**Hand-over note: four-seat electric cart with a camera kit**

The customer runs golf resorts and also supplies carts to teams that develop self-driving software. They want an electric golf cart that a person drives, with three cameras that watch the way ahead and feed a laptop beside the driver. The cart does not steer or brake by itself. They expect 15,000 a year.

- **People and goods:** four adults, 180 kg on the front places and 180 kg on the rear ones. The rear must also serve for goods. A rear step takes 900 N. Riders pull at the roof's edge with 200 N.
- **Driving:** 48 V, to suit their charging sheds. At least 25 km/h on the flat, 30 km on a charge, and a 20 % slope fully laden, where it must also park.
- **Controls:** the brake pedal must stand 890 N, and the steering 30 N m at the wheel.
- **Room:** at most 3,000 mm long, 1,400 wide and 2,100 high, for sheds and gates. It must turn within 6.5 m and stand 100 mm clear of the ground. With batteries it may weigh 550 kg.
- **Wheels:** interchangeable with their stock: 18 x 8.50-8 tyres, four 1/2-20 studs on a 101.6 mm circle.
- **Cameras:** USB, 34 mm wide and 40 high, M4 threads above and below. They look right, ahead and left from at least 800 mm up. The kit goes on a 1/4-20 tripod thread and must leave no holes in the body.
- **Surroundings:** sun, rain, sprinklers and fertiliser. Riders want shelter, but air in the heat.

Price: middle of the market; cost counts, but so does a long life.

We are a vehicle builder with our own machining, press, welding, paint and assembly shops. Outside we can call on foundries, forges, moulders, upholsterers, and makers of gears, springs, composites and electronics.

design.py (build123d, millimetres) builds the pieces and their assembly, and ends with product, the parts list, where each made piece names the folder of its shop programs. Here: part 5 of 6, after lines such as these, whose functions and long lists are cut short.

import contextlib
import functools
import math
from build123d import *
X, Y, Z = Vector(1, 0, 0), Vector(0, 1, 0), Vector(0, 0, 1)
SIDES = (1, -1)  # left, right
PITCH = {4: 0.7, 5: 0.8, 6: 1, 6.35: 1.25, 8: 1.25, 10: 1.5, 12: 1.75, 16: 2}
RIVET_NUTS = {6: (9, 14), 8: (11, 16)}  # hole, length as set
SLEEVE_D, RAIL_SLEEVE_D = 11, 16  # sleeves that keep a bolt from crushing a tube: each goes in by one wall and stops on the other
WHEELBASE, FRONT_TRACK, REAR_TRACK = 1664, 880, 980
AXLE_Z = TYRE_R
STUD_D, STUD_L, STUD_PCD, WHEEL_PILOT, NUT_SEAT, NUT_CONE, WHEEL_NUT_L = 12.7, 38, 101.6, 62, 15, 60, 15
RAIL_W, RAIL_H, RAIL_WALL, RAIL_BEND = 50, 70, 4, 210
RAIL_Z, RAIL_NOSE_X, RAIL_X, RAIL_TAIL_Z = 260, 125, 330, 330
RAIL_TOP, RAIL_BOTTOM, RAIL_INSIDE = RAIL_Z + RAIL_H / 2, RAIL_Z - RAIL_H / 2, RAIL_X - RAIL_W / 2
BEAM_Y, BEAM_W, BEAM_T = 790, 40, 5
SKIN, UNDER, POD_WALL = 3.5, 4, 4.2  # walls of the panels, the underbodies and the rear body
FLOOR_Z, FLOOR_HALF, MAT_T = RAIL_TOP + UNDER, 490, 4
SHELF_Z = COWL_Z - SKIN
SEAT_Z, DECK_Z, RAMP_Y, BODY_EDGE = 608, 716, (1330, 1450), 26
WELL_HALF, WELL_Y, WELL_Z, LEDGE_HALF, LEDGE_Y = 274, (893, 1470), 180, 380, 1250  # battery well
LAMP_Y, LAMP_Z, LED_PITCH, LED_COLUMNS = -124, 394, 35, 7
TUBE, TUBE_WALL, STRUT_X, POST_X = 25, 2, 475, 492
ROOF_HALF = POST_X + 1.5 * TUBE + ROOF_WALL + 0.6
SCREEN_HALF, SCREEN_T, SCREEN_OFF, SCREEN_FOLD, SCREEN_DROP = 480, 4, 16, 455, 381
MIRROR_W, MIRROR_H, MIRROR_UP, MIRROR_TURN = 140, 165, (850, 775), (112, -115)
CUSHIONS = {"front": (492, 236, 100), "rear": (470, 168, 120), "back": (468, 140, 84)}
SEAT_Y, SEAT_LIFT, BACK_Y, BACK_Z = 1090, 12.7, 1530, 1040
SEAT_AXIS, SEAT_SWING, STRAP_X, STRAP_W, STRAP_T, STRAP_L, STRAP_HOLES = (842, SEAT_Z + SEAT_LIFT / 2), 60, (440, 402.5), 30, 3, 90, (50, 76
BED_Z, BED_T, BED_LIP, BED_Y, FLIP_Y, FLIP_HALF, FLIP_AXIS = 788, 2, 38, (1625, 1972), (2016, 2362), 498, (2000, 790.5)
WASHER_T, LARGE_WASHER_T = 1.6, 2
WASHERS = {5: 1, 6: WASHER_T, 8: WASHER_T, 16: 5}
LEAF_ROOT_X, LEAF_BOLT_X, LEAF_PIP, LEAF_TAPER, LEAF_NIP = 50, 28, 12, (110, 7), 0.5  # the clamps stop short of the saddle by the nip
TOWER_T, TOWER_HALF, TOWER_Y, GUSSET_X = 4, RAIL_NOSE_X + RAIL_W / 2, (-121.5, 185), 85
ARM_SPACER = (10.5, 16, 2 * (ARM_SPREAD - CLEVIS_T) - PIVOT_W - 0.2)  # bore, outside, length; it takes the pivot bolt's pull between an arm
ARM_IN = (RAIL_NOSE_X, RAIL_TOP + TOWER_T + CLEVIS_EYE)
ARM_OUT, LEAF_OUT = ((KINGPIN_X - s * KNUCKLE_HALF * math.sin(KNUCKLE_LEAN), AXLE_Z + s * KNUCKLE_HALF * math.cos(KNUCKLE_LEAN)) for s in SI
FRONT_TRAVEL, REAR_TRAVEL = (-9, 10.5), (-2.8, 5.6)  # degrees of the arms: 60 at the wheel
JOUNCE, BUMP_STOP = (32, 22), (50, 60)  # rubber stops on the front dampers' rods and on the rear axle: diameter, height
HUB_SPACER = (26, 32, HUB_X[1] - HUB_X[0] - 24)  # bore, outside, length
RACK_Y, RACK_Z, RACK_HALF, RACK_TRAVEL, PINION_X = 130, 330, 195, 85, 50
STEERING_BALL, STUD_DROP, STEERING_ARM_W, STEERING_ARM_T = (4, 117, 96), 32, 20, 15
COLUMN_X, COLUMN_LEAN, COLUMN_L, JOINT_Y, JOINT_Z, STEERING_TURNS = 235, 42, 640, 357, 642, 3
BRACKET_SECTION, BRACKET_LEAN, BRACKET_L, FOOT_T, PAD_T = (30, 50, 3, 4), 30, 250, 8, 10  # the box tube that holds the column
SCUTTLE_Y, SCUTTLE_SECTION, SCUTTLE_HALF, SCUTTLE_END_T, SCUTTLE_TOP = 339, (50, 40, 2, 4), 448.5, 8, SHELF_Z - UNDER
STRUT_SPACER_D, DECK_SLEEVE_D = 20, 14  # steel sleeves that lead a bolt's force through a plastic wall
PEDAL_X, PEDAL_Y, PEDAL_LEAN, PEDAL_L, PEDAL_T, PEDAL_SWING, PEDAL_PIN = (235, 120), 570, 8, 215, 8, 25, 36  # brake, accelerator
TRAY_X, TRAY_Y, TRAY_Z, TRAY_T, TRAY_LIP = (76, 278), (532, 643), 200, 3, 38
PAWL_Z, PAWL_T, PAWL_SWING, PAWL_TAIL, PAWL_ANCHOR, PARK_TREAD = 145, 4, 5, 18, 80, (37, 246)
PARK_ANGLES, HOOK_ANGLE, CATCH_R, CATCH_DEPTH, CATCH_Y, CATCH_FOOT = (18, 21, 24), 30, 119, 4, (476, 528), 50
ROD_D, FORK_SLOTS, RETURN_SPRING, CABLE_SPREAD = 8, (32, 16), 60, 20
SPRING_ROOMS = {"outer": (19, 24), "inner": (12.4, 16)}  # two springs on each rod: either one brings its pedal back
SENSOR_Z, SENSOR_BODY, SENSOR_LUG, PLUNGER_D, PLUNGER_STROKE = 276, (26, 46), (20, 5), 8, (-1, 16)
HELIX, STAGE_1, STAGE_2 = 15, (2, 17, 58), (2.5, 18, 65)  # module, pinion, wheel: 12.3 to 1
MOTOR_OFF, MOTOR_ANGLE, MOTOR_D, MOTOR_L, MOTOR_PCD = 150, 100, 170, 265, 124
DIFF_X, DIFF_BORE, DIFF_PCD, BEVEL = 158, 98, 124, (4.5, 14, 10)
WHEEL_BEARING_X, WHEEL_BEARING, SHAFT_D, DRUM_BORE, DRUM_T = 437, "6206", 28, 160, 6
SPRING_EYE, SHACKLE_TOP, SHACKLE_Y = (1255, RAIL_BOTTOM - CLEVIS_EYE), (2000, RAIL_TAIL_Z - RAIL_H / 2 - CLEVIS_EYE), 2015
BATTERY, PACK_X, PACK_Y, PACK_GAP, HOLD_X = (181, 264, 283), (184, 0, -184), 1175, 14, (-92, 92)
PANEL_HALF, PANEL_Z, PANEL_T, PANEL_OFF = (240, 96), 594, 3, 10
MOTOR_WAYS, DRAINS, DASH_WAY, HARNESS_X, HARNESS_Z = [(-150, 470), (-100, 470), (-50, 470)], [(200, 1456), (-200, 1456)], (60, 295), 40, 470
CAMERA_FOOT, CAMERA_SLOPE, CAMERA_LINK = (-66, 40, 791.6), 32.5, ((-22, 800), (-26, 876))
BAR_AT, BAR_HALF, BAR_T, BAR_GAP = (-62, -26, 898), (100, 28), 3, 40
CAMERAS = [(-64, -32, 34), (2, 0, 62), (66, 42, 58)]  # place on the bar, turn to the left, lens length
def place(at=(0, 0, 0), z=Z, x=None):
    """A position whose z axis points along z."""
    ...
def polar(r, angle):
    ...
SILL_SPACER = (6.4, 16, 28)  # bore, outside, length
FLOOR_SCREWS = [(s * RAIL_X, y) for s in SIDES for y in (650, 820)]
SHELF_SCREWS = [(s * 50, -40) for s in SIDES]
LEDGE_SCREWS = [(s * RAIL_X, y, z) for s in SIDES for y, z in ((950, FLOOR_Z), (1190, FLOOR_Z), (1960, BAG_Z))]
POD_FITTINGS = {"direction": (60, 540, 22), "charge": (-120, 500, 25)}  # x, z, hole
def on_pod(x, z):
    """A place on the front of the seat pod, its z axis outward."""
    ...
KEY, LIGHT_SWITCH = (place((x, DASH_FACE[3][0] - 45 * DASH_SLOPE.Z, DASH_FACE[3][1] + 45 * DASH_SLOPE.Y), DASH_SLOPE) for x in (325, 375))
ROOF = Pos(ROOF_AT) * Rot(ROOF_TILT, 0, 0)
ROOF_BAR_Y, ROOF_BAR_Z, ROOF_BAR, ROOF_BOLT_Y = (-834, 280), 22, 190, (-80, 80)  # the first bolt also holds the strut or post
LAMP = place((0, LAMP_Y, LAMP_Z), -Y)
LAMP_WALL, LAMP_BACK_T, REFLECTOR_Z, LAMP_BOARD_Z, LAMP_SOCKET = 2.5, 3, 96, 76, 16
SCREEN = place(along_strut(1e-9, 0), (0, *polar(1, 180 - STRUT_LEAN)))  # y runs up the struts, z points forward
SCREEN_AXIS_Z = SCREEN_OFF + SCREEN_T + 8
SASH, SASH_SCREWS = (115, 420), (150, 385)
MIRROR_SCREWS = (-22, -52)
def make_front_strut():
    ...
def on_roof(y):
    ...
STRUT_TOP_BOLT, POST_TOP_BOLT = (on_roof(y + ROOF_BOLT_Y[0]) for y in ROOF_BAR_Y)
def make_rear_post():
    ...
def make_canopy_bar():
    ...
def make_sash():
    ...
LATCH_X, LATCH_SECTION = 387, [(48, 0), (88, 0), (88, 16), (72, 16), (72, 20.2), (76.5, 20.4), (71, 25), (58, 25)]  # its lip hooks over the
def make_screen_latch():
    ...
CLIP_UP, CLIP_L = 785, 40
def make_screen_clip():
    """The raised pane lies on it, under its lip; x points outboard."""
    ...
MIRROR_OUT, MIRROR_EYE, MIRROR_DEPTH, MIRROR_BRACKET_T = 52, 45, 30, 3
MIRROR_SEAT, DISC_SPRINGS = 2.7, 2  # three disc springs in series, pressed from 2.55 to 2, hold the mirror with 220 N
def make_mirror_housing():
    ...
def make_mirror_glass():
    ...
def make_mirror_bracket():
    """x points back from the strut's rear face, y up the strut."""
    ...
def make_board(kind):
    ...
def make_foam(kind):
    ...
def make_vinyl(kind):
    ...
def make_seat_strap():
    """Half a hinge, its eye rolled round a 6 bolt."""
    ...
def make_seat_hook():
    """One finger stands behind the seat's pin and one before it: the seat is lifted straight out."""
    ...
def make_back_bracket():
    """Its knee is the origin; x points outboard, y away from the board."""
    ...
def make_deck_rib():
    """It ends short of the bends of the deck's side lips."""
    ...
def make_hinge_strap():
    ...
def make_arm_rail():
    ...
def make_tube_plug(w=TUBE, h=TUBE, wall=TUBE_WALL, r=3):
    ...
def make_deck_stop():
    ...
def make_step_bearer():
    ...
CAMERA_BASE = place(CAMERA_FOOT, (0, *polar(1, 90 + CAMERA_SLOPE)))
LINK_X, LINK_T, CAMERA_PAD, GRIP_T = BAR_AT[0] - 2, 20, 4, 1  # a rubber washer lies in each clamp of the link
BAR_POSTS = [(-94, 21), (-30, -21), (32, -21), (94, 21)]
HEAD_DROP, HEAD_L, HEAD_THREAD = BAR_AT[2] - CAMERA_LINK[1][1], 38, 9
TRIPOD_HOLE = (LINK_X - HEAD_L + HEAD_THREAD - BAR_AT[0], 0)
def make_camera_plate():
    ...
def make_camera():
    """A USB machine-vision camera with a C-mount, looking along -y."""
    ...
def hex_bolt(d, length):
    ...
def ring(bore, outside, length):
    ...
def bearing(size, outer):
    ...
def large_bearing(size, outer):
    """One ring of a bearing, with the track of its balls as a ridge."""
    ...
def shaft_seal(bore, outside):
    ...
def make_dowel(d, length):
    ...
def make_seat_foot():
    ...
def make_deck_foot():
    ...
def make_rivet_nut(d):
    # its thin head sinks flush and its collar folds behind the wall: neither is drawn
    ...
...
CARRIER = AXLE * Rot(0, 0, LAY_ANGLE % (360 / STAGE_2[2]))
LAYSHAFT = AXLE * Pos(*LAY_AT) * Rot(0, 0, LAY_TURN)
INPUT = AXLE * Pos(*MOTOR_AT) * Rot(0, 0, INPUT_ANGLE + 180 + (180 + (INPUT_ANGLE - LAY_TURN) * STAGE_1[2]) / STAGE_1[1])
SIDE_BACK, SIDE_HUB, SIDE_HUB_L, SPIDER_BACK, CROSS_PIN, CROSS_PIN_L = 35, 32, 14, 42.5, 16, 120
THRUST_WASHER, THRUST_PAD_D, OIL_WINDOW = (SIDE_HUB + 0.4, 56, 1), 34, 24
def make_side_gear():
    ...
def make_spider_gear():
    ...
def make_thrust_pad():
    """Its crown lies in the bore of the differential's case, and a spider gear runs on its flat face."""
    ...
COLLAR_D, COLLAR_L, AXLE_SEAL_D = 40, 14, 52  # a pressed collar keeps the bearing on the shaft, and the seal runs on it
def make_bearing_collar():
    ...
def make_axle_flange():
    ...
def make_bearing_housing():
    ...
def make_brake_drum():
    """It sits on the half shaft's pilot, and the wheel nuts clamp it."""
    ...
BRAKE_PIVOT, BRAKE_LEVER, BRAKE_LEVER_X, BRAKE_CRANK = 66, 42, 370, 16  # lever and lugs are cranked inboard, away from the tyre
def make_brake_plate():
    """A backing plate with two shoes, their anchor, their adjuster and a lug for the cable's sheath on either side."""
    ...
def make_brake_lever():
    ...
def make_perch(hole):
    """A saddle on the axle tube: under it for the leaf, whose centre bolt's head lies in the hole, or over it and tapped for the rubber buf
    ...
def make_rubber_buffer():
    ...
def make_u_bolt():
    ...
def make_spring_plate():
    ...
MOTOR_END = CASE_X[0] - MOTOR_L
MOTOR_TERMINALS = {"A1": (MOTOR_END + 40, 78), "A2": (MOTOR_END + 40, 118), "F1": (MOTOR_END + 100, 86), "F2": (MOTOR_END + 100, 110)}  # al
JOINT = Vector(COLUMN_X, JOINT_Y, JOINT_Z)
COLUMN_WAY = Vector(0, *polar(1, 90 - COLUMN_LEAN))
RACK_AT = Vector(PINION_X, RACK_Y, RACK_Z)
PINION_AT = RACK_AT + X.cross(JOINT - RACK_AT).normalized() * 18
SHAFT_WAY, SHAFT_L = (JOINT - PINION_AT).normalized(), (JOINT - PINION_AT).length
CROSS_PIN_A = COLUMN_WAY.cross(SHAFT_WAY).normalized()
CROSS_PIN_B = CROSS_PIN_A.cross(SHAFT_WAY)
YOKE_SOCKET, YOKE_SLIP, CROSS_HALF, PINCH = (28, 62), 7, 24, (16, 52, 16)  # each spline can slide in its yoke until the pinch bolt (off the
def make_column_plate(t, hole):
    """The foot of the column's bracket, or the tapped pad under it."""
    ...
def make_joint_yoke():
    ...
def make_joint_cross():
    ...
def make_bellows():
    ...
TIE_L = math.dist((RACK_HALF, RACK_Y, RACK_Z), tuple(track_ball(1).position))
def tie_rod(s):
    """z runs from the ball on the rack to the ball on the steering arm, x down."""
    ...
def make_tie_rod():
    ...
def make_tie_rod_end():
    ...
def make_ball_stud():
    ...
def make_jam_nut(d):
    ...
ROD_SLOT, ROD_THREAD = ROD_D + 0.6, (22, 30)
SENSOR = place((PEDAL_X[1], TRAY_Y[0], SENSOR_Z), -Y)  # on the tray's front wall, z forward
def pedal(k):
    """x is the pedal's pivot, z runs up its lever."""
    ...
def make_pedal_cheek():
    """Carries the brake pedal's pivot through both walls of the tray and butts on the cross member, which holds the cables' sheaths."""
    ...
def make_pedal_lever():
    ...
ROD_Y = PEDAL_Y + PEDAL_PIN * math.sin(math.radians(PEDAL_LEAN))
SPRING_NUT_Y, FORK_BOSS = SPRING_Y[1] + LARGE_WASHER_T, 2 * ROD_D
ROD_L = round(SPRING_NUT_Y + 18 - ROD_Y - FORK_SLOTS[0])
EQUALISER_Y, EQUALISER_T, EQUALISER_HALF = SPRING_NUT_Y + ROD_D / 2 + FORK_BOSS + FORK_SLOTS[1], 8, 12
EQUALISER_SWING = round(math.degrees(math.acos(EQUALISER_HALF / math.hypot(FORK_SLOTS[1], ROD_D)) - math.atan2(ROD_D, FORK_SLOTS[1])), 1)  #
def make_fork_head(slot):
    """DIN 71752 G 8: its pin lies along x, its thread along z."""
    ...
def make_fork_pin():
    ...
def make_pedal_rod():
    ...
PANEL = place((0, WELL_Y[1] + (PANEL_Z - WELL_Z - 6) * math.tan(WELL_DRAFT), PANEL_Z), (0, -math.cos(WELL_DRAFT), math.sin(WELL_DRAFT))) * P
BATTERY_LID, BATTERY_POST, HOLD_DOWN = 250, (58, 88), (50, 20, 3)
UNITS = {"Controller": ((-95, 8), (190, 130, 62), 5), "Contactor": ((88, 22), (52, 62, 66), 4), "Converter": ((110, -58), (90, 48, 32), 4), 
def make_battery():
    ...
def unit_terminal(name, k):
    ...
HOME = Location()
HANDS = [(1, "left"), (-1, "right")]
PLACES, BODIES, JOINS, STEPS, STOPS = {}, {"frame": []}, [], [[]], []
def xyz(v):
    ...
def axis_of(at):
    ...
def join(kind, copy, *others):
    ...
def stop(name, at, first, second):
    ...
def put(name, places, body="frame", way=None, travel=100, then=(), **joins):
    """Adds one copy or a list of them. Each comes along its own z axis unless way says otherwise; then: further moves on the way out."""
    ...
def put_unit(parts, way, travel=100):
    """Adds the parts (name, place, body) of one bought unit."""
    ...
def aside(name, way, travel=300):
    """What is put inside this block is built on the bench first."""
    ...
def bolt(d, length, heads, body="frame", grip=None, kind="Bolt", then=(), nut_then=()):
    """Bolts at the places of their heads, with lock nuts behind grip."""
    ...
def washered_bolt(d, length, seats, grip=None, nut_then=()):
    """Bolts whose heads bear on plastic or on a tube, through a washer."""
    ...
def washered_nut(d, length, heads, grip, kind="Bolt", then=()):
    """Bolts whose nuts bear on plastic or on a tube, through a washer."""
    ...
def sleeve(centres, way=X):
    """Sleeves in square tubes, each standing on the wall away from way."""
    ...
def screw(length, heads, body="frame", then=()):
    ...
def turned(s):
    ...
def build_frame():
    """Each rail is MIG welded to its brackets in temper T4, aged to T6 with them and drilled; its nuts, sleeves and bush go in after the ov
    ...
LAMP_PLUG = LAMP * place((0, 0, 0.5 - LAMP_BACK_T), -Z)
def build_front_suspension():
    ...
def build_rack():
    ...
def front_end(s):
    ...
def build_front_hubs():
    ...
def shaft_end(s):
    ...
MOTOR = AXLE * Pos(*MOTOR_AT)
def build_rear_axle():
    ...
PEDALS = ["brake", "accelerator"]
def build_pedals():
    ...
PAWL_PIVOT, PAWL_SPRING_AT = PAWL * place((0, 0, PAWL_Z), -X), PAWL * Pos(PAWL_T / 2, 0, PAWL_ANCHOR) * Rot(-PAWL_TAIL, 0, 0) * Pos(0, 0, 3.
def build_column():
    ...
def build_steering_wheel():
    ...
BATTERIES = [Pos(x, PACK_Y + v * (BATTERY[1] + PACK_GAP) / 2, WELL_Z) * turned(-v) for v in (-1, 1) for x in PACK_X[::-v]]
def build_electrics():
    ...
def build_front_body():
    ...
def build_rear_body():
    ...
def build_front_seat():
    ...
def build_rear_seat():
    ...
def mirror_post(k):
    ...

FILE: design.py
def build_top():
    bar_x, outside = POST_X + TUBE, ROOF_HALF - 0.3
    with aside("canopy", Z):
        put("Canopy", ROOF)
        for k, at in enumerate(ROOF * Pos(s * bar_x, y, ROOF_BAR_Z) * turned(-s) for s in SIDES for y in ROOF_BAR_Y):
            with aside(f"canopy bar {k + 1}", -axis_of(ROOF), 100):
                bar = put("Canopy bar", at)
                put("Tube plug", [at * place((0, v * ROOF_BAR / 2, 0), v * Y, X) for v in SIDES], travel=20, press=bar)
                sleeve([(at * Pos(0, y, 0)).position for y in ROOF_BOLT_Y], Plane(at).x_dir)
        washered_nut(8, 45, [place(on_roof(y + ROOF_BOLT_Y[1]) + s * X * outside, s * X) for s in SIDES for y in ROOF_BAR_Y], outside - bar_x + TUBE / 2, "Button screw")
    put("Canopy spacer", [place(STRUT_TOP_BOLT + s * X * (STRUT_X + TUBE / 2), s * X) for s in SIDES], way=-Z)
    for at, x, length in ((STRUT_TOP_BOLT, STRUT_X, 90), (POST_TOP_BOLT, POST_X, 70)):
        washered_nut(8, length, [place(at + s * X * outside, s * X) for s in SIDES], outside - x + TUBE / 2, "Button screw", [-Z * 100])
    put("Sash", [SCREEN * Pos(s * STRUT_X, 0, 0) for s in SIDES])
    for k, s in enumerate(SIDES):
        put("Screen clip", SCREEN * Pos(s * STRUT_X, CLIP_UP, 0) * turned(s), glue=f"Front strut-{k + 1}")
    with aside("windscreen", axis_of(SCREEN), 100):
        lower, hinge = put("Lower pane", SCREEN * Pos(0, 0, SCREEN_OFF)), SCREEN * Pos(0, SCREEN_FOLD, SCREEN_AXIS_Z)
        put("Screen rest", [SCREEN * Pos(s * LATCH_X, 0, SCREEN_OFF + SCREEN_T) for s in SIDES], glue=lower)
        leaves = put_unit([("Screen hinge", hinge, "frame"), ("Screen hinge leaf", hinge, "upper pane")], axis_of(SCREEN))
        join("glue", leaves[0], lower)
    screw(19, [SCREEN * Pos(s * STRUT_X, v, SCREEN_OFF + SCREEN_T) for s in SIDES for v in SASH_SCREWS])
    put("Upper pane", SCREEN * Pos(0, 0, SCREEN_AXIS_Z + 8), "upper pane", glue=leaves[1])
    for k, (s, hand) in enumerate(HANDS):
        body, post = f"{hand} mirror", mirror_post(k)
        bracket, at = post * place((0, 0, MIRROR_OUT), X, -Z), post * Rot(0, MIRROR_TURN[k], 0) * Pos(s * MIRROR_EYE, 0, -2)
        put("Mirror bracket", bracket, way=-axis_of(SCREEN))
        screw(13, [bracket * place((MIRROR_BRACKET_T, v, 0), X) for v in MIRROR_SCREWS])
        housing = put("Mirror housing", at, body, -Plane(SCREEN).y_dir)
        put("Disc springs", post * place((0, MIRROR_BRACKET_T, 0), Y), body)
        bolt(6, 16, [post * place((0, MIRROR_BRACKET_T + DISC_SPRINGS + 0.1, 0), Y)], body)
        for name, depth in (("Washer M6", MIRROR_SEAT), ("Lock nut M6", MIRROR_SEAT + WASHER_T)):
            put(name, post * place((0, -depth, 0), -Y), body, travel=12 - depth, then=[axis_of(at) * -60])
        put("Mirror glass", at, body, -axis_of(at), glue=housing)


LINK_PIVOTS = [Vector(LINK_X, *at) for at in CAMERA_LINK]
CAMERA_PLACES = [Pos(BAR_AT) * Pos(x, 0, BAR_T) * Rot(0, 0, turn) for x, turn, _ in CAMERAS]
LAPTOP = Pos(-260, SEAT_Y - 180, SEAT_Z + SEAT_LIFT + CUSHIONS["front"][2])


def build_cameras():
    bar = "camera bar"
    pad = put("Mount pad", CAMERA_BASE, glue="Cowl-1")
    put("Mount foot", CAMERA_BASE, glue=pad)
    put("Friction washer", place(LINK_PIVOTS[0], X))
    put("Camera link", place(LINK_PIVOTS[0] + X * GRIP_T, X, LINK_PIVOTS[1] - LINK_PIVOTS[0]), "camera arm")
    put("Thumb screw", place(LINK_PIVOTS[0] + X * (GRIP_T + LINK_T), X))
    put("Friction washer", place(LINK_PIVOTS[1], X), bar, -X)
    with aside(bar, -X):
        put("Camera head", place(LINK_PIVOTS[1] - X * HEAD_L, X), bar)
        put("Camera plate", Pos(BAR_AT), bar)
        put("Tripod screw", Pos(BAR_AT) * Pos(*TRIPOD_HOLE, BAR_T), bar)
        put("Standoff", [Pos(BAR_AT) * Pos(x, y, BAR_T) for x, y in BAR_POSTS], bar)
        put("Camera", CAMERA_PLACES, bar)
        put("Camera plate", Pos(BAR_AT) * Pos(0, 0, BAR_T + BAR_GAP), bar)
        points = BAR_POSTS + [(c[0], 0) for c in CAMERAS]
        bolt(4, 8, [Pos(BAR_AT) * place((x, y, z), way) for z, way in ((0, -Z), (2 * BAR_T + BAR_GAP, Z)) for x, y in points], bar, kind="Button screw")
        for at, name in zip(CAMERA_PLACES, ("Wide lens", "Long lens", "Zoom lens")):
            put(name, at * place((0, -22, BAR_GAP / 2), -Y), bar)
    put("Thumb screw", place(LINK_PIVOTS[1] + X * (GRIP_T + LINK_T), X), bar)
    put("Laptop", LAPTOP, "laptop", travel=260)


def build_wheel(name, at):
    """The halves are welded tight all round and coated; then the valve is snapped in and the tyre levered over the flange."""
    with aside(name, axis_of(at)):
        inner = put("Inner rim half", at * Rot(180, 0, 0), name)
        outer = put("Outer rim half", at, name, weld=inner)
        put("Tyre valve", at * VALVE, name, -axis_of(at * VALVE), snap=outer)
        put("Tyre", at, name, travel=220, press=[inner, outer])
    put("Wheel nut", [at * Pos(x, y, 0) for x, y in STUDS], name, travel=120)
    with aside(f"{name} cover", axis_of(at), 100):
        put("Cover ring", at * Pos(0, 0, COVER_RING_Z), name, -axis_of(at), press=[put("Wheel cover", at, name), outer])


build_frame()
build_front_suspension()
build_rack()
build_front_hubs()
build_rear_axle()
put("Front underbody", HOME, travel=400)
bolt(6, 20, [Pos(x, y, FLOOR_Z) for x, y in FLOOR_SCREWS], kind="Countersunk screw")
washered_bolt(6, 20, [Pos(x, y, SHELF_Z) for x, y in SHELF_SCREWS], UNDER + TOWER_T, [Y * 80, -Z * 60, X * 550])
with aside("rear underbody", Z, 600):
    put("Rear underbody", HOME, way=Y, weld=put("Battery tub", HOME))
washered_bolt(6, 20, [Pos(at) for at in LEDGE_SCREWS])
build_pedals()
build_column()
build_electrics()
build_rear_body()
build_front_seat()
build_steering_wheel()
build_rear_seat()
build_front_body()
build_top()
build_cameras()
for s, hand in HANDS:
    build_wheel(f"{hand} front wheel", front_end(s) * Pos(0, 0, FRONT_TRACK / 2))
    build_wheel(f"{hand} rear wheel", shaft_end(s) * Pos(0, 0, REAR_TRACK / 2))


# ---------------------------------------------------------------- the pieces

AL, SHEET_AL, RUBBER = "aluminium 6061-T6", "aluminium 5052-H32", "rubber EPDM"
STEEL, STRONG, SHAFT, GEAR, SPRING = "mild steel S235", "structural steel S355", "steel C45", "case-hardening steel 16MnCr5", "spring steel"
BARE, BRIGHT, ZINC, BLACK = "aluminium", "steel", "zinc steel", "black paint"
WHITE, GREY, DARK, BEIGE = "white plastic", "#3c3c40 plastic", "#222225 plastic", "#d8bd8c plastic"
MADE = {  # material, finish
    (AL, BARE): ["Left rail", "Cleat", "Spring hanger", "Shackle hanger", "Outrigger", "Damper bracket", "Right rail", "Cross member", "Battery bearer", "Leaf clamp"],
    (STRONG, BLACK): ["Column stay", "Tower", "Column pad", "Stay foot", "Scuttle end", "Clevis", "Knuckle clevis", "Spring saddle", "Arm plate", "Spindle barrel", "Stub axle", "Steering arm", "Left axle tube", "Axle flange", "Bearing housing", "Spring plate", "Right axle tube", "Pedal stop", "Pedal lever", "Brake tread", "Accelerator tread", "Column bracket", "Column foot", "Hip bracket", "Right hip bracket", "Back bracket"],
    (SHEET_AL, BARE): ["Deck support", "Electrical plate", "Camera plate"],
    (STEEL, BLACK): ["Tower gusset", "Damper fork", "Pivot tube", "Perch", "Buffer seat", "Pedal tray", "Pedal cheek", "Scuttle beam", "Column tube", "Left seat frame", "Rear post", "Right seat frame", "Fixed deck", "Deck rib", "Step bearer", "Step", "Arm rail", "Deck stop", "Flip deck", "Hinge strap", "Front strut", "Canopy bar", "Mirror bracket"],
    (SHAFT, BRIGHT): ["Kingpin", "Front hub", "Differential case", "Left half shaft", "Right half shaft", "Lower shaft", "Column shaft"],
    (STEEL, BRIGHT): ["Hub spacer", "Wheel hub"],
    ("aluminium A380", BARE): ["Right gear case", "Left gear case"],
    ("sintered steel", BRIGHT): ["Side gear", "Spider gear"],
    ("sintered bronze", "phosphor bronze"): ["Thrust pad"],
    (GEAR, BRIGHT): ["Final gear", "Layshaft", "Lay gear", "Input shaft"],
    ("cast iron", "cast iron"): ["Brake drum"],
    (SPRING, BLACK): ["Rear leaf"],
    (STRONG, ZINC): ["U-bolt", "Equaliser"],
    (STRONG, BRIGHT): ["Wheel armature", "Wheel ring"],
    (STEEL, ZINC): ["Shackle", "Pedal rod", "Seat strap", "Seat hook"],
    ("PP", GREY): ["Front underbody", "Battery tub", "Rear underbody", "Fascia", "Left sill", "Right sill"],
    (SPRING, BRIGHT): ["Pawl spring"],
    ("stainless steel 301", BRIGHT): ["Return spring", "Inner spring"],
    (RUBBER, "black rubber"): ["Floor mat", "Brake pad", "Accelerator pad", "Park pad", "Screen clip", "Screen rest"],
    (SHAFT, ZINC): ["Park catch", "Park pawl"],
    ("PP", DARK): ["Dash", "Card holder", "Bumper"],
    ("acrylic", "#10181a plastic"): ["Side panel"],
    ("PVC", "black plastic"): ["Hold-down", "Sash"],
    ("PP", WHITE): ["Rear body"],
    ("PP-GF30", DARK): ["Left hip restraint", "Right hip restraint"],
    ("plywood", "plywood"): ["Front board", "Back board", "Rear board"],
    ("foam", "foam"): ["Front foam", "Back foam", "Rear foam"],
    ("PVC", BEIGE): ["Front cover", "Back cover", "Rear cover"],
    ("foam", DARK): ["Wheel grip"],
    ("ASA", WHITE): ["Cowl"],
    ("acrylic", "black plastic"): ["Badge"],
    ("PC-ABS", "chrome"): ["Lamp reflector"],
    ("FR4", "white plastic"): ["Lamp board"],
    ("PC-ABS", "black plastic"): ["Lamp back"],
    ("PC", "clear"): ["Lamp lens"],
    ("PP", BEIGE): ["Canopy"],
    ("acrylic", "clear"): ["Lower pane", "Upper pane"],
    ("ASA", "black plastic"): ["Mirror housing"],
    ("PA6-GF30", "black plastic"): ["Camera link"],
    (AL, "black paint"): ["Camera head"],
    ("steel DC01", BLACK): ["Inner rim half", "Outer rim half"],
    ("ABS", "chrome"): ["Wheel cover"],
}


def thread(d, start, end, male=False, pitch=None):
    return {"male": male, "d": d, "pitch": pitch or PITCH[d], "from": xyz(start), "to": xyz(end)}


def bought(name, finish=None, material=None, grams=None, **more):
    return {"bought": name, **({"finish": finish, "material": material, "grams": grams} if finish else {}), **more}


STANDARDS = {"Bolt": "ISO4017", "Cap screw": "ISO4762", "Button screw": "ISO7380", "Countersunk screw": "ISO10642", "Tapping screw": "TAPPING", "Lock nut": "ISO7040"}
PIECES = {
    **{name: {"folder": name.lower().replace(" ", "_").replace("-", "_"), "material": material, "finish": finish} for (material, finish), names in MADE.items() for name in names},
    **{name: bought(name.replace(kind, standard)) for name in PLACES for kind, standard in STANDARDS.items() if name.startswith(kind)},
    "Rivet nut M6": bought("knurled blind rivet nut M6, thin head, sheet 3-5.5", "zinc steel", "steel", 3.5, threads=[thread(6, (0, 0, -7), (0, 0, -RIVET_NUTS[6][1]))]),
    "Rivet nut M8": bought("knurled blind rivet nut M8, thin head, sheet 3-5.5", "zinc steel", "steel", 6, threads=[thread(8, (0, 0, -7), (0, 0, -RIVET_NUTS[8][1]))]),
    "Rail sleeve": bought("spacer sleeve 10.5 x 16 x 66", "zinc steel", "steel", 58),
    "Harness grommet": bought("rubber grommet for a 20 hole", "black rubber", "rubber EPDM", 1),
    "Sheath end": bought("brake cable adjuster M12 x 48, steel", "zinc steel", "steel", 27, threads=[thread(12, (0, 0, 18), (0, 0, -18), True)]),
    "Bearer spacer": bought("spacer sleeve 8.4 x 25 x 49", "aluminium", "aluminium", 58),
    "Front leaf": bought("transverse leaf spring of glass and epoxy, 56 x 11, 640 between its eyes", "black plastic", "glass fibre composite", 830),
    "Pivot bush": bought("polyurethane suspension bush with steel sleeve, 10 x 22 x 60", "black plastic", "TPU", 45),
    "Front damper body": bought("hydraulic damper, eye to eye 200, 34 stroke, with jounce bumper", "black paint", "steel", 420),
    "Front damper rod": bought("hydraulic damper, eye to eye 200, 34 stroke, with jounce bumper", "black paint", "steel", 230),
    "Jounce bumper": bought("hydraulic damper, eye to eye 200, 34 stroke, with jounce bumper", "black rubber", "rubber NR", 17),
    "Arm spacer": bought("spacer sleeve 10.5 x 16 x 37.8", "zinc steel", "steel", 34),
    "Kingpin bush": bought("flanged bronze bush 20 x 24 x 22", "phosphor bronze", "phosphor bronze", 28),
    "Rack housing": bought("steering rack set, 170 travel in 3 turns, hardened pinion, 3/4 in 36-tooth spline, with bellows and tie rods", "aluminium", "aluminium", 750),
    "Rack bar": bought("steering rack set, 170 travel in 3 turns, hardened pinion, 3/4 in 36-tooth spline, with bellows and tie rods", "steel", "steel", 1050),
    "Rack pinion": bought("steering rack set, 170 travel in 3 turns, hardened pinion, 3/4 in 36-tooth spline, with bellows and tie rods", "steel", "steel", 220),
    "Rack bellows": bought("steering rack set, 170 travel in 3 turns, hardened pinion, 3/4 in 36-tooth spline, with bellows and tie rods", "black rubber", "rubber", 40),
    "Tie rod": bought("steering rack set, 170 travel in 3 turns, hardened pinion, 3/4 in 36-tooth spline, with bellows and tie rods", "steel", "steel", 95),
    "Jam nut M12": bought("ISO4035 M12"),
    "Tie rod end": bought("tie rod end M12 with M10 ball stud", "steel", "steel", 110, threads=[thread(12, (0, 0, TIE_L - 48), (0, 0, TIE_L - 18))]),
    "Ball stud": bought("tie rod end M12 with M10 ball stud", "steel", "steel", 60, threads=[thread(10, (0, 0, -STUD_DROP - 12), (0, 0, -STUD_DROP - 29), True)]),
    "Wheel stud": bought("knurled wheel stud 1/2-20 UNF x 38", "zinc steel", "steel", 46, threads=[thread(STUD_D, (0, 0, -11), (0, 0, -STUD_L), True, 1.27)]),
    "Bearing 6005 inner ring": bought("BEARING 6005"),
    "Bearing 6005 outer ring": bought("BEARING 6005"),
    "Axle washer": bought("hardened washer 17 x 30 x 5", "steel", "steel C45", 19),
    "Dowel": bought("ISO2338 6x12"),
    "Cross pin": bought("hardened dowel pin ISO 8734 16 x 120", "steel", "bearing steel 100Cr6", 189),
    "Push nut 16": bought("push-on retaining washer for a 16 shaft", "blackened steel", "spring steel", 2.5),
    "Thrust washer": bought("bronze thrust washer 32 x 56 x 1", "phosphor bronze", "phosphor bronze", 14),
    "Bearing 6008 inner ring": bought("ball bearing 6008, 40 x 68 x 15", "steel", "bearing steel 100Cr6", 70),
    "Bearing 6008 outer ring": bought("ball bearing 6008, 40 x 68 x 15", "steel", "bearing steel 100Cr6", 120),
    "Key": bought("parallel key DIN 6885 A 8 x 7 x 16", "steel", "steel", 6),
    "Bearing 6304 inner ring": bought("BEARING 6304"),
    "Bearing 6304 outer ring": bought("BEARING 6304"),
    "Bearing 6004 inner ring": bought("BEARING 6004"),
    "Bearing 6004 outer ring": bought("BEARING 6004"),
    "Input seal": bought("shaft seal 20 x 38 x 7", "black rubber", "rubber NBR", 9),
    "Plug seal": bought("bonded seal M12, 12.7 x 18 x 1.5, nitrile", "zinc steel", "steel", 1),
    "Oil plug": bought("ISO4017 M12x16"),
    "Breather": bought("breather plug M12 x 16", "zinc steel", "steel", 30, threads=[thread(12, (0, 0, 0), (0, 0, -16), True)]),
    "Motor frame": bought("separately excited DC motor 48 V 2.4 kW, 10-tooth spline, Hall speed sensor", "black paint", "steel", 15500),
    "Motor armature": bought("separately excited DC motor 48 V 2.4 kW, 10-tooth spline, Hall speed sensor", "steel", "steel", 9000),
    "Speed sensor": bought("separately excited DC motor 48 V 2.4 kW, 10-tooth spline, Hall speed sensor", "black plastic", "PA6", 30),
    "Through bolt": bought("hexagon through bolt M8 x 280", "zinc steel", "steel", 115, threads=[thread(8, (0, 0, -245), (0, 0, -280), True)]),
    "Axle seal": bought("shaft seal 40 x 52 x 7", "black rubber", "rubber NBR", 13),
    "Bearing 6206 inner ring": bought("sealed ball bearing 6206-2RS, 30 x 62 x 16", "steel", "bearing steel 100Cr6", 75),
    "Bearing 6206 outer ring": bought("sealed ball bearing 6206-2RS, 30 x 62 x 16", "steel", "bearing steel 100Cr6", 125),
    "Bearing collar": bought("ground bearing retaining collar 30 x 40 x 14", "steel", "steel C45", 59),
    "Circlip": bought("internal circlip DIN 472 62 x 2", "blackened steel", "spring steel", 11, flexible=True),
    "Brake plate": bought("self-adjusting drum brake 160 x 40 with return springs", "zinc steel", "steel", 1500),
    "Brake lever": bought("self-adjusting drum brake 160 x 40 with return springs", "zinc steel", "steel", 140),
    "Rubber buffer": bought("rubber bump stop 50 x 60, stud M8 x 15", "black rubber", "rubber NR", 150, threads=[thread(8, (0, 0, 0), (0, 0, -15), True)]),
    "Rear damper body": bought("hydraulic damper, eye to eye 200, 71 stroke", "black paint", "steel", 420),
    "Rear damper rod": bought("hydraulic damper, eye to eye 200, 71 stroke", "black paint", "steel", 230),
    "Washer M6": bought("ISO7089 M6"),
    "Throttle sensor": bought("Hall throttle sensor 0 to 5 V with idle switch and sprung plunger, 17 stroke", "black plastic", "PA6", 70),
    "Throttle plunger": bought("Hall throttle sensor 0 to 5 V with idle switch and sprung plunger, 17 stroke", "steel", "steel", 16),
    "Kick-off sleeve": bought("spacer sleeve 6.4 x 20 x 14", "zinc steel", "steel", 31),
    "Large washer M8": bought("large or penny washer ISO7093 M8, 24 x 2, zinc steel", "zinc steel", "steel", 6.3),
    "Fork head": bought("fork head DIN 71752 G 8 x 32, M8", "zinc steel", "steel", 54, threads=[thread(ROD_D, (0, 0, FORK_SLOTS[0]), (0, 0, FORK_SLOTS[0] + FORK_BOSS))]),
    "Equaliser fork": bought("fork head DIN 71752 G 8 x 16, M8", "zinc steel", "steel", 37, threads=[thread(ROD_D, (0, 0, FORK_SLOTS[1]), (0, 0, FORK_SLOTS[1] + FORK_BOSS))]),
    "Fork pin": bought("clevis pin ISO 2341 A 8 x 20", "zinc steel", "steel", 11),
    "Push nut 8": bought("push-on retaining washer for an 8 shaft", "blackened steel", "spring steel", 1),
    "Jam nut M8": bought("ISO4035 M8"),
    "Washer M8": bought("ISO7089 M8"),
    "Joint yoke": bought("steering universal joint with clamp yokes, 3/4 in 36-tooth spline", "steel", "steel", 210),
    "Joint cross": bought("steering universal joint with clamp yokes, 3/4 in 36-tooth spline", "steel", "steel", 50),
    "Bearing 6204 inner ring": bought("BEARING 6204"),
    "Bearing 6204 outer ring": bought("BEARING 6204"),
    "Key switch": bought("snap-in key switch 48 V 10 A, 22 hole", "black plastic", "PA6", 45),
    "Light switch": bought("snap-in rocker switch 12 V 10 A, 22 hole", "black plastic", "PA6", 15),
    "Washer M5": bought("ISO7089 M5"),
    "Battery": bought("lead-acid battery GC8, 8 V 170 Ah", "#5a1f22 plastic", "PP", 29000),
    "Plate spacer": bought("spacer sleeve 6.4 x 16 x 10", "black plastic", "PA6", 1),
    "Controller": bought("motor controller 48 V 250 A, with 50 A field bridge", "black paint", "aluminium", 1700),
    "Contactor": bought("main contactor 48 V 250 A with 300 A fuse", "black plastic", "PA6", 480),
    "Converter": bought("DC converter 48 V to 12 V 10 A with fuse", "aluminium", "aluminium", 260),
    "Tow switch": bought("run and tow switch 48 V 15 A with 10 A fuse", "black plastic", "PA6", 60),
    "Buzzer": bought("reversing buzzer 48 V 20 mA", "black plastic", "ABS", 25),
    "Direction switch": bought("snap-in forward and reverse rocker switch 48 V 10 A, 22 hole", "black plastic", "PA6", 25),
    "Charge socket": bought("snap-in three-pin charge socket 48 V 20 A with fuse link", "black plastic", "PA6", 80),
    "Lamp socket": bought("sealed snap-in two-pin socket 12 V 5 A, 16 hole, with a JST XH lead", "black plastic", "PA6", 9),
    "Lamp plug": bought("sealed two-pin plug 12 V 5 A", "black plastic", "PA6", 9),
    "Seat foot": bought("FOOT 30x12.7"),
    "Tee nut": bought("tee nut M8 x 15, four prongs, steel", "zinc steel", "steel", 7.1, threads=[thread(8, (0, 0, -13.5), (0, 0, 1.5))]),
    "Tube sleeve": bought("spacer sleeve 8.4 x 11 x 23", "zinc steel", "steel", 7),
    "Bracket plug": bought("ribbed end plug for tube 50 x 30 x 3", "black plastic", "LDPE", 9),
    "Sill spacer": bought("spacer sleeve 6.4 x 16 x 28", "black plastic", "PA6", 5),
    "Deck sleeve": bought("compression limiter 8.4 x 14 x 8.2", "zinc steel", "steel", 6),
    "Strut spacer": bought("spacer sleeve 8.4 x 20 x 6", "zinc steel", "steel", 12),
    "Deck foot": bought("FOOT 30x5"),
    "Tube plug": bought("ribbed end plug for tube 25 x 25 x 2", "black plastic", "LDPE", 4),
    "Hinge washer": bought("plastic washer 8.4 x 16 x 2.4", "black plastic", "PA6", 0.4),
    "Canopy spacer": bought("spacer sleeve 8.4 x 20 x 17", "black paint", "aluminium", 12),
    "Screen hinge": bought("clear hinge strip 920 long", "clear", "PC", 120),
    "Screen hinge leaf": bought("clear hinge strip 920 long", "clear", "PC", 130),
    "Disc springs": bought("stack of three disc springs DIN 2093 B 12.5 in series, free length 2.55", "steel", "steel C45", 1),
    "Mirror glass": bought("mirror glass 133 x 158 x 2", "chrome", "glass", 100),
    "Mount pad": bought("sticky gel pad 70 x 4", "black rubber", "rubber", 18),
    "Mount foot": bought("camera mount foot 64 with M5 lug", "black plastic", "PA6", 60, threads=[thread(5, *((CAMERA_BASE.inverse() * Pos(LINK_PIVOTS[0] - X * x)).position for x in (0, 12)))]),
    "Friction washer": bought("rubber washer 5.3 x 21 x 1", "black rubber", "rubber NBR", 0.4),
    "Thumb screw": bought("thumb screw M5 x 30", "black plastic", "steel", 9, threads=[thread(5, (0, 0, 0), (0, 0, -30), True)]),
    "Tripod screw": bought("button head screw 1/4-20 UNC x 10", "steel", "steel", 4, threads=[thread(6.35, (0, 0, 0), (0, 0, -10), True, 1.27)]),
    "Standoff": bought("hexagon standoff M4 x 40", "nickel", "brass", 12, threads=[thread(4, (0, 0, z), (0, 0, z + 10)) for z in (0, BAR_GAP - 10)]),
    "Camera": bought("USB 3 machine-vision camera, C-mount, 5 V 3 W", "black paint", "aluminium", 85, threads=[thread(25.4, (0, -22, BAR_GAP / 2), (0, -16, BAR_GAP / 2), False, 0.794), *(thread(4, (0, 0, z), (0, 0, z + 8)) for z in (0, BAR_GAP - 8))]),
    "Wide lens": bought("C-mount lens 6 mm", "black paint", "aluminium", 60, threads=[thread(25.4, (0, 0, 0), (0, 0, -4), True, 0.794)]),
    "Long lens": bought("C-mount lens 25 mm", "black paint", "aluminium", 95, threads=[thread(25.4, (0, 0, 0), (0, 0, -4), True, 0.794)]),
    "Zoom lens": bought("C-mount lens 4 to 12 mm", "black paint", "aluminium", 90, threads=[thread(25.4, (0, 0, 0), (0, 0, -4), True, 0.794)]),
    "Laptop": bought("15 inch laptop with its own battery and three USB ports", "aluminium", "aluminium", 1900, prop=True),
    "Tyre": bought("tubeless golf tyre 18 x 8.50-8, 4 ply, 370 kg", "black rubber", "rubber", 4600),
    "Tyre valve": bought("snap-in tyre valve TR412 for an 11.5 hole, with cap", "black rubber", "rubber EPDM", 7),
    "Wheel nut": bought("wheel nut 1/2-20 UNF, 60 degree cone", "zinc steel", "steel", 21, threads=[thread(STUD_D, (0, 0, 0), (0, 0, WHEEL_NUT_L), False, 1.27)]),
    "Cover ring": bought("O-ring 190 x 4, EPDM", "black rubber", "rubber EPDM", 9),
}
PIECES["Tie rod"]["threads"] = [thread(12, (0, 0, 24), (0, 0, TIE_L - 22), True)]
PIECES["Pedal rod"]["threads"] = [thread(ROD_D, (0, 0, 0), (0, 0, ROD_THREAD[0]), True), thread(ROD_D, (0, 0, ROD_L), (0, 0, ROD_L - ROD_THREAD[1]), True)]


# ---------------------------------------------------------------- joints

JOINTS, LOOPS, COUPLES = [], [], []


def joint(name, on, at, axis, limits=None, moves=None, kind="hinge", **more):
    JOINTS.append({"name": name, "type": kind, "on": on, "moves": moves or name, "at": xyz(at), "axis": xyz(axis), **({"range": list(limits)} if limits else {}), **more})


def loop(first, second, at, axis, **more):
    LOOPS.append({"between": [first, second], "at": xyz(at), "axis": xyz(axis), **more})


def couple(follows, drive, ratio, follower, driver, **more):
    COUPLES.append({"follows": follows, "drive": drive, "ratio": ratio, "between": [follower, driver], **more})


def damper_joints(s, name, rear, foot_body):
    foot, head = damper_ends(s, rear)
    stroke_in, stroke_out = DAMPER_STROKE["rear" if rear else "front"]
    joint(f"{name} damper body", foot_body, foot, X if rear else Y)
    joint(f"{name} damper rod", f"{name} damper body", head, (head - foot).normalized(), (-stroke_in, stroke_out), kind="slide")
    loop(f"{name} damper rod", "frame", head, X if rear else Y)


joint("rear suspension", "frame", (0, *SPRING_EYE), X, REAR_TRAVEL, "axle")
joint("traction", "axle", CARRIER.position, X, moves="carrier")
joint("layshaft", "axle", LAYSHAFT.position, X)
joint("motor", "axle", INPUT.position, X)
couple("layshaft", "traction", -STAGE_2[2] / STAGE_2[1], "Layshaft-1", "Final gear-1")
couple("motor", "layshaft", -STAGE_1[2] / STAGE_1[1], "Input shaft-1", "Lay gear-1")
joint("steering", "frame", JOINT, COLUMN_WAY, (-180 * STEERING_TURNS, 180 * STEERING_TURNS), "column")
joint("joint cross", "column", JOINT, CROSS_PIN_A)
joint("pinion", "frame", PINION_AT, SHAFT_WAY)
loop("joint cross", "pinion", JOINT + CROSS_PIN_B * (CROSS_HALF - 3), CROSS_PIN_B)
joint("rack", "frame", RACK_AT, X, (-RACK_TRAVEL, RACK_TRAVEL), kind="slide")
couple("rack", "pinion", -RACK_TRAVEL / (180 * STEERING_TURNS), "Rack bar-1", "Rack pinion-1", unit=True)

for k, (s, hand) in enumerate(HANDS):
    joint(f"{hand} front suspension", "frame", (s * ARM_IN[0], 0, ARM_IN[1]), -s * Y, FRONT_TRAVEL, f"{hand} upper arm")
    joint(f"{hand} knuckle", f"{hand} upper arm", (s * ARM_OUT[0], 0, ARM_OUT[1]), Y)
    joint(f"{hand} leaf end", "frame", (s * LEAF_ROOT_X, 0, LEAF_Z), -s * Y, (-6, 7), flexes="Front leaf-1")
    loop(f"{hand} knuckle", f"{hand} leaf end", (s * LEAF_OUT[0], 0, LEAF_OUT[1]), Y)
    joint(f"{hand} shackle", "frame", (s * RAIL_X, *SHACKLE_TOP), X)
    joint(f"{hand} leaf tail", "axle", (s * RAIL_X, WHEELBASE + 36, REAR_LEAF_Z), X, (-14, 7), flexes=f"Rear leaf-{k + 1}")
    loop(f"{hand} shackle", f"{hand} leaf tail", (s * RAIL_X, SHACKLE_Y, SPRING_EYE[1]), X)
    joint(f"{hand} kingpin", f"{hand} knuckle", kingpin_of(s).position, axis_of(kingpin_of(s)), moves=f"{hand} spindle")
    joint(f"{hand} tie rod", "rack", tie_rod(s).position, axis_of(tie_rod(s)), (-40, 40), kind="ball")
    loop(f"{hand} tie rod", f"{hand} spindle", track_ball(s).position, Z, type="ball")
    joint(f"{hand} front wheel", f"{hand} spindle", (s * FRONT_TRACK / 2, 0, AXLE_Z), X)
    joint(f"{hand} rear wheel", "carrier", (s * REAR_TRACK / 2, WHEELBASE, AXLE_Z), X)
    joint(f"{hand} spider", "carrier", (CARRIER * Pos(0, 0, DIFF_X)).position, s * Plane(CARRIER).x_dir)
    couple(f"{hand} spider", "left rear wheel", -BEVEL[1] / BEVEL[2], f"Spider gear-{k + 1}", "Side gear-1")
    damper_joints(s, f"{hand} front", False, f"{hand} upper arm")
    damper_joints(s, f"{hand} rear", True, "axle")
    joint(f"{hand} brake lever", "axle", (s * BRAKE_LEVER_X, WHEELBASE, AXLE_Z - BRAKE_PIVOT), -X, (0, 21))
    COUPLES.append({"follows": f"{hand} brake lever", "drive": "brake rod", "ratio": -PEDAL_PIN / BRAKE_LEVER, "cable": True})
    joint(f"{hand} mirror", "frame", mirror_post(k).position, Plane(SCREEN).y_dir, ((-168, 128), (-124, 168))[k], holds_by=[f"Disc springs-{k + 1}", f"Mirror bracket-{k + 1}"])
couple("right rear wheel", "left spider", BEVEL[2] / BEVEL[1], "Side gear-2", "Spider gear-1")
for k, kind in enumerate(PEDALS):
    joint(f"{kind} pedal", "frame", pedal(k).position, X, (0, PEDAL_SWING))
    joint(f"{kind} rod", f"{kind} pedal", (PEDAL_X[k], ROD_Y, ROD_Z), X)
    loop(f"{kind} rod", "frame", (PEDAL_X[k], TRAY_Y[1] - TRAY_T / 2, ROD_Z), X, type="slot", along=xyz(Y))
    for angle in (0, PEDAL_SWING):
        stop(f"{kind} pedal", angle, f"Pedal lever-{k + 1}", "Pedal stop-1" if kind == "brake" and angle else "Front underbody-1")
joint("equaliser", "brake rod", (PEDAL_X[0], EQUALISER_Y, ROD_Z), Z, (-EQUALISER_SWING, EQUALISER_SWING), holds_by="load")
joint("throttle plunger", "frame", SENSOR.position, -Y, PLUNGER_STROKE, kind="slide")
joint("park pawl", "brake pedal", PAWL_PIVOT.position, X, (0, PAWL_SWING), after={"brake pedal": PARK_ANGLES[1] + 0.3})
stop("park pawl", PAWL_SWING, "Park pawl-1", "Park catch-1")
joint("flip seat", "frame", (0, *FLIP_AXIS), X, (0, 180), holds_by="hand")
stop("flip seat", 0, "Flip deck-1", "Deck stop-1")
stop("flip seat", 180, "Flip deck-1", "Deck foot-1")
joint("front seat", "frame", (0, *SEAT_AXIS), X, (0, SEAT_SWING), holds_by="hand", lifts_off=True)
stop("front seat", 0, "Seat foot-1", "Rear body-1")
joint("laptop", "frame", LAPTOP.position, Z, (0, 600), kind="slide", loose=True)
joint("camera arm", "frame", LINK_PIVOTS[0], X, (-46, 114), holds_by=["Camera link-1", "Friction washer-1"])
joint("camera bar", "camera arm", LINK_PIVOTS[1], X, (-103, 83), holds_by=["Friction washer-2", "Camera link-1"])
joint("upper pane", "frame", (SCREEN * Pos(0, SCREEN_FOLD, SCREEN_AXIS_Z)).position, -X, (0, 180), holds_by="hand", after={"camera arm": 30})
stop("upper pane", 0, "Upper pane-1", "Screen rest-1")
stop("upper pane", 180, "Upper pane-1", "Screen clip-1")



CABLES = []


def cable(d, *points, finish="black rubber"):
    """A cable through points; each is a place on the frame, or (body, place)."""
    bodies, places = zip(*((p[0], Vector(p[1])) if isinstance(p, tuple) and isinstance(p[0], str) else ("frame", Vector(p)) for p in points))
    runs = [(b - a).normalized() for a, b in zip(places, places[1:])]
    CABLES.append({"d": d, "finish": finish, "through": [[body, xyz(p), xyz((a + b).normalized())] for body, p, a, b in zip(bodies, places, runs[:1] + runs, runs + runs[-1:])]})


def post(k, sign):
    return (BATTERIES[k] * Pos(sign * BATTERY_POST[0], sign * BATTERY_POST[1], BATTERY[2] - 8)).position


def terminal(name, k, out=8):
    return (PANEL * Pos(unit_terminal(name, k) + Z * out)).position


def motor_stud(name, out=0):
    x, angle = MOTOR_TERMINALS[name]
    return "axle", (MOTOR * Pos(*polar(MOTOR_D / 2 + 14 + out, angle), x)).position


def well_way(k, dx=0, dz=0):
    x, z = MOTOR_WAYS[k]
    return [(x + dx, y, z + dz) for y in (WELL_Y[1] - 12, WELL_Y[1] + 24)]


RED, PLUG = "#b01818 rubber", (PANEL * Pos(-40, -22, PANEL_T + UNITS["Controller"][1][2] + 12)).position
for k in range(5):
    a, b = post(k, -1), post(k + 1, 1)
    cable(9, a, (a + b) / 2 + Z * 14, b)
cable(9, post(0, 1), (215, 1200, 490), (140, 1340, 560), terminal("Contactor", 3), finish=RED)
cable(9, terminal("Contactor", 0), (25, 1388, 580), terminal("Controller", 4), finish=RED)
cable(9, post(5, -1), (130, 1330, 485), (0, 1320, 500), (-110, 1335, 515), terminal("Controller", 0))
cable(9, terminal("Controller", 4, 11), (-30, 1388, 505), (-48, 1420, 474), *well_way(2), (-85, 1560, 505), (-150, 1640, 520), motor_stud("A1"), finish=RED)
cable(9, terminal("Controller", 1), (-132, 1396, 505), (-148, 1422, 474), *well_way(0), (-190, 1530, 490), (-205, 1565, 478), motor_stud("A2"))
for name, k, dx in (("F1", 3, 6), ("F2", 2, -6)):
    cable(4, terminal("Controller", k), (-80 + 2 * dx, 1396, 500), (-99 + dx, 1426, 474), *well_way(1, dx, 3), (-105 + dx, 1550, 492), motor_stud(name))
cable(4, PLUG, (-45, 1375, 560), (-80, 1378, 490), (-100, 1425, 466), *well_way(1, 0, -6), (-140, 1525, 450), (-245, 1560, 420), ("axle", (MOTOR * Pos(0, 0, MOTOR_END - 36)).position), ("axle", (MOTOR * Pos(0, 0, MOTOR_END - 8)).position))
TOW = (PANEL * Pos(UNITS["Tow switch"][0][0] - 17, UNITS["Tow switch"][0][1], 25)).position
cable(3, terminal("Contactor", 3, 12), (135, 1400, 606), (148, 1440, 616), TOW, finish=RED)
cable(3, TOW + Z * 12, (140, 1425, 640), (90, 1378, 630), (0, 1372, 595), PLUG + X * 18, finish=RED)
for k in (1, 2):
    cable(2, terminal("Contactor", k, 12), (50 + 8 * k, 1375, 585), (10, 1372, 572 + 3 * k), PLUG + X * (8 + 3 * k))
for k in (0, 1):
    cable(2, terminal("Buzzer", k), *((PANEL * Pos(p)).position for p in ((30 + 10 * k, 50, 70), (4 * k, 12 - 6 * k, 96))), PLUG + X * 4 * k)
cable(3, terminal("Contactor", 0, 4), (92, 1396, 570), terminal("Converter", 1), finish=RED)
cable(3, terminal("Converter", 0), (120, 1405, 500), (190, 1395, 475), post(5, -1))


def front_way(x, z):
    return [(x, WELL_Y[0] + 22, z), (x, WELL_Y[0] - 20, z)]


def behind(at, depth):
    return (at * Pos(0, 0, -depth)).position


cable(5, PLUG - X * 6, (-20, 1330, 560), (50, 1000, 542), *front_way(*POD_FITTINGS["direction"][:2])[:1], behind(on_pod(*POD_FITTINGS["direction"][:2]), 24))
CHARGE = POD_FITTINGS["charge"][:2]
for k, (end, sign) in enumerate(((0, 1), (5, -1))):
    x = CHARGE[0] + 2.2 * sign
    cable(4, post(end, sign), (60, 1090 + 40 * k, 492), (x + 10, 975, 499), (x, WELL_Y[0] + 22, CHARGE[1]), behind(on_pod(x, CHARGE[1]), 24), finish=(RED, "black rubber")[k])
cable(2, PLUG + X * 24, (-30, 1330, 548), (CHARGE[0] + 12, 980, 508), (CHARGE[0], WELL_Y[0] + 22, CHARGE[1] + 3.5), behind(on_pod(CHARGE[0], CHARGE[1] + 3.5), 24))


def under_floor(start, dx, dz=0):
    """The harness's way from the electrical plate, out of the well and through the cross member."""
    x = HARNESS_X + dx
    return [start, (x - 20, 1330, 530), (x, 960, HARNESS_Z + dz + 8), (x, WELL_Y[0] + 4, HARNESS_Z + dz), (x, 872, HARNESS_Z - 14 + dz), (x, 866 - dz, 420), (x, 864 - dz, 300), (x, 835, RAIL_Z + dz + 3), (x, BEAM_Y, RAIL_Z + dz), (x, 720, RAIL_Z + dz)]


cable(4, *under_floor(PLUG - X * 12, 5), (48, 660, 258), (52, 520, 262), (74, 462, 270), (108, 458, SENSOR_Z), behind(SENSOR, -SENSOR_BODY[1] - 10), behind(SENSOR, -SENSOR_BODY[1]))
RISE = [(40, 500, 262), (44, 400, 300), (54, 335, 440), (*DASH_WAY, SHELF_Z - 20), (*DASH_WAY, SHELF_Z + 20), (90, 292, 665), (200, 288, 700), (295, 305, 700)]
cable(4, *under_floor(PLUG - X * 18, 0), *RISE, behind(KEY, 44), behind(KEY, 24))
cable(4, *under_floor(terminal("Converter", 3), -5), *(Vector(p) - X * 4.5 for p in RISE[:5]), *(Vector(p) - Y * 5 for p in RISE[5:]), behind(LIGHT_SWITCH, 50), behind(LIGHT_SWITCH, 24))
LAMP_WAY = [(30, 240, 430), (-10, 130, 395), (0, -40, LAMP_Z + 1.5), behind(LAMP_PLUG, -35) + Z * 1.5]
for k, v in enumerate(SIDES):
    cable(1.5, behind(LAMP_PLUG, 24) + Z * v * 2, (LAMP * Pos(8, 2 * v, 44)).position, (LAMP * Pos(LED_PITCH / 2, 1.25 * v, LAMP_BOARD_Z)).position, finish=(RED, "black rubber")[k])
cable(2, *under_floor(terminal("Converter", 2), -2.5, 3), *(Vector(p) + Vector(-2.2, 0, 4) for p in RISE[:2]), (46, 338, 425), *(Vector(p) - Z * 2.9 for p in LAMP_WAY))
cable(4, behind(LIGHT_SWITCH, 24) - Z * 5, behind(LIGHT_SWITCH, 46) - Z * 5, *(Vector(p) + Vector(4.5, 0, -5) for p in RISE[:2:-1]), *LAMP_WAY)
for (s, hand), x, across_ in zip(HANDS, BRAKE_CABLE_X, ([(276, 860, 270), (295, 893, 264)], [(192, 860, 262), (100, 864, 245), (-220, 852, 245), (-282, 872, 250), (-294, 930, 258)])):
    tip = Vector(s * BRAKE_LEVER_X, WHEELBASE - 7, AXLE_Z - BRAKE_PIVOT - BRAKE_LEVER)
    cable(7, ("equaliser", (x, EQUALISER_Y + EQUALISER_HALF, ROD_Z)), ("brake rod", (x, EQUALISER_Y + EQUALISER_HALF + 6, ROD_Z)), (x, BEAM_Y - 18, ROD_Z), (x, BEAM_Y + 32, ROD_Z), (x, BEAM_Y + 38, ROD_Z), *across_, (s * 294, 1000, 260), (s * 294, 1300, 255), (s * 290, 1410, 190), (s * 292, 1462, 140), ("axle", (s * 350, 1525, 126)), ("axle", tip - Y * 60), ("axle", tip - Y * 23), (f"{hand} brake lever", tip))
USB_WAY = [(-168, 22, 782), (-201, 49, 792), (-229, 77, 803), (-262, 116, 815), (-292, 146, 819), (-331, 170, 807), (-374, 183, 783), (-413, 191, 745), (-462, 196, 655), (-497, 240, 612), (-502, 330, 582), (-497, 480, 540), (-490, 660, 462), (-476, 790, 510), (-468, 828, 640), (-466, 852, 712), (-458, 905, 728)]
for k, at in enumerate(CAMERA_PLACES):
    plug, lie = [("camera bar", (at * Pos(0, y, 18)).position) for y in (27, 40)], Vector(-2, -2, 3) * k
    port = LAPTOP.position + Vector(-170, 45 + 20 * k, 6)
    cable(4, *plug, (-104 + 14 * k, 34 + 6 * k, 880), (-112 + 4 * k, 18, 812), *(Vector(p) + lie for p in USB_WAY), port - X * 16, port)
cable(9, *(Vector(p) + lie for p in USB_WAY[2:4]), finish="nickel")  # plug and socket of an extension lead


if __name__ == "__main__":
    cleat = make_cleat()
    spring_hanger = make_spring_hanger()
    shackle_hanger = make_shackle_hanger()
    damper_bracket = make_damper_bracket()
    deck_support = make_deck_support()
    tower_gusset = make_tower_gusset()
    damper_fork = make_damper_fork()
    clevis_ = make_clevis()
    leaf_clamp = make_leaf_clamp()
    arm_plate = make_arm_plate()
    pivot_tube = make_pivot_tube()
    spindle_barrel = make_spindle_barrel()
    stub_axle = make_stub_axle()
    steering_arm = make_steering_arm()
    kingpin = make_kingpin()
    front_hub = make_front_hub()
    hub_spacer = ring(*HUB_SPACER)
    side_gear = make_side_gear()
    spider_gear = make_spider_gear()
    perch = make_perch(16)
    axle_flange = make_axle_flange()
    bearing_housing = make_bearing_housing()
    brake_drum = make_brake_drum()
    rear_leaf = make_rear_leaf()
    u_bolt = make_u_bolt()
    spring_plate = make_spring_plate()
    shackle = make_shackle()
    pedal_cheek = make_pedal_cheek()
    pedal_lever = make_pedal_lever()
    pedal_rod = make_pedal_rod()
    return_spring = ring(*SPRING_ROOMS["outer"], RETURN_SPRING)
    seat_strap = make_seat_strap()
    rear_post = make_rear_post()
    step_bearer = make_step_bearer()
    arm_rail = make_arm_rail()
    deck_stop = make_deck_stop()
    deck_rib = make_deck_rib()
    back_board = make_board("back")
    back_foam = make_foam("back")
    back_cover = make_vinyl("back")
    back_bracket = make_back_bracket()
    hinge_strap = make_hinge_strap()
    front_strut = make_front_strut()
    canopy_bar = make_canopy_bar()
    sash = make_sash()
    screen_clip = make_screen_clip()
    screen_rest = make_screen_latch()
    mirror_bracket = make_mirror_bracket()
    mirror_housing = make_mirror_housing()
    camera_plate = make_camera_plate()
    inner_rim_half = make_rim_half(False)
    outer_rim_half = make_rim_half(True)
    wheel_cover = make_wheel_cover()
    rivet_nut_m6 = make_rivet_nut(6)
    rivet_nut_m8 = make_rivet_nut(8)
    rail_sleeve = ring(10.5, RAIL_SLEEVE_D - 0.1, RAIL_H - RAIL_WALL)
    sheath_end = make_sheath_end()
    bearer_spacer = ring(8.4, 25, RAIL_BOTTOM - WELL_Z + UNDER)
    pivot_bush = make_pivot_bush()
    front_damper_body = make_damper_body("front")
    front_damper_rod = make_damper_rod("front")
    arm_spacer = ring(*ARM_SPACER)
    kingpin_bush = make_kingpin_bush()
    rack_bellows = make_bellows()
    tie_rod_ = make_tie_rod()
    jam_nut_m12 = make_jam_nut(12)
    tie_rod_end = make_tie_rod_end()
    ball_stud = make_ball_stud()
    wheel_stud = make_wheel_stud()
    bearing_6005_inner_ring = bearing("6005", False)
    bearing_6005_outer_ring = bearing("6005", True)
    axle_washer = ring(17, 30, WASHERS[16])
    dowel = make_dowel(6, 12)
    push_nut_16 = ring(CROSS_PIN - 0.04, 28, 1)
    bearing_6008_inner_ring = large_bearing("6008", False)
    bearing_6008_outer_ring = large_bearing("6008", True)
    bearing_6304_inner_ring = bearing("6304", False)
    bearing_6304_outer_ring = bearing("6304", True)
    bearing_6004_inner_ring = bearing("6004", False)
    bearing_6004_outer_ring = bearing("6004", True)
    plug_seal = ring(12.7, 18, 1.5)
    oil_plug = hex_bolt(12, 16)
    through_bolt = hex_bolt(8, 280)
    axle_seal = shaft_seal(COLLAR_D, AXLE_SEAL_D)
    bearing_6206_inner_ring = large_bearing(WHEEL_BEARING, False)
    bearing_6206_outer_ring = large_bearing(WHEEL_BEARING, True)
    circlip = make_circlip()
    brake_plate = make_brake_plate()
    brake_lever = make_brake_lever()
    rear_damper_body = make_damper_body("rear")
    rear_damper_rod = make_damper_rod("rear")
    washer_m6 = ring(6.4, 12, WASHER_T)
    fork_head = make_fork_head(FORK_SLOTS[0])
    fork_pin = make_fork_pin()
    push_nut_8 = ring(ROD_D - 0.04, 15, 1)
    jam_nut_m8 = make_jam_nut(8)
    washer_m8 = ring(8.4, 16, WASHER_T)
    joint_yoke = make_joint_yoke()
    bearing_6204_inner_ring = bearing("6204", False)
    bearing_6204_outer_ring = bearing("6204", True)
    washer_m5 = ring(5.3, 10, WASHERS[5])
    battery = make_battery()
    plate_spacer = ring(6.4, 16, PANEL_OFF)
    seat_foot = make_seat_foot()
    tube_sleeve = ring(8.4, SLEEVE_D - 0.1, TUBE - TUBE_WALL)
    deck_foot = make_deck_foot()
    tube_plug = make_tube_plug()
    hinge_washer = ring(8.4, 16, 2.4)
    canopy_spacer = ring(8.4, 20, POST_X - STRUT_X)
    disc_springs = ring(6.2, 12.5, DISC_SPRINGS)
    mirror_glass = make_mirror_glass()
    friction_washer = ring(5.3, 21, GRIP_T)
    thumb_screw = make_thumb_screw()
    standoff = make_standoff()
    camera = make_camera()
    tyre = make_tyre()
    tyre_valve = make_tyre_valve()
    wheel_nut = make_wheel_nut()
    cover_ring = make_cover_ring()
    jounce_bumper = ring(12, *JOUNCE)
    joint_cross = make_joint_cross()
    outrigger = make_outrigger()
    scuttle_end = make_scuttle_end()
    stay_foot_ = make_stay_foot()
    knuckle_clevis = make_knuckle_clevis()
    column_stay = make_column_stay()
    strut_spacer = ring(8.4, STRUT_SPACER_D, STRUT_X - TUBE / 2 - SCUTTLE_HALF - SCUTTLE_END_T)
    deck_sleeve = ring(8.4, DECK_SLEEVE_D, POD_WALL + UNDER)
    sill_spacer = ring(*SILL_SPACER)
    buffer_seat = make_perch(8)
    rubber_buffer = make_rubber_buffer()
    seat_hook = make_seat_hook()
    tee_nut = make_tee_nut()
    inner_spring = ring(*SPRING_ROOMS["inner"], RETURN_SPRING)
    large_washer_m8 = ring(8.4, 24, LARGE_WASHER_T)
    thrust_pad = make_thrust_pad()
    thrust_washer = ring(*THRUST_WASHER)
    bearing_collar = make_bearing_collar()
    assembly = Compound(children=[
        PLACES["Left rail"][0] * make_rail(1),  # Left rail-1
        *[at * cleat for at in PLACES["Cleat"]],  # Cleat
        *[at * spring_hanger for at in PLACES["Spring hanger"]],  # Spring hanger
        *[at * shackle_hanger for at in PLACES["Shackle hanger"]],  # Shackle hanger
        *[at * outrigger for at in PLACES["Outrigger"]],  # Outrigger
        *[at * damper_bracket for at in PLACES["Damper bracket"]],  # Damper bracket
        PLACES["Right rail"][0] * make_rail(-1),  # Right rail-1
        PLACES["Cross member"][0] * make_cross_member(),  # Cross member-1
        PLACES["Scuttle beam"][0] * make_scuttle_beam(),  # Scuttle beam-1
        *[at * scuttle_end for at in PLACES["Scuttle end"]],  # Scuttle end
        *[at * column_stay for at in PLACES["Column stay"]],  # Column stay
        *[at * stay_foot_ for at in PLACES["Stay foot"]],  # Stay foot
        PLACES["Column pad"][0] * make_column_plate(PAD_T, 8),  # Column pad-1
        *[at * deck_support for at in PLACES["Deck support"]],  # Deck support
        PLACES["Battery bearer"][0] * make_battery_bearer(),  # Battery bearer-1
        PLACES["Tower"][0] * make_tower(),  # Tower-1
        *[at * tower_gusset for at in PLACES["Tower gusset"]],  # Tower gusset
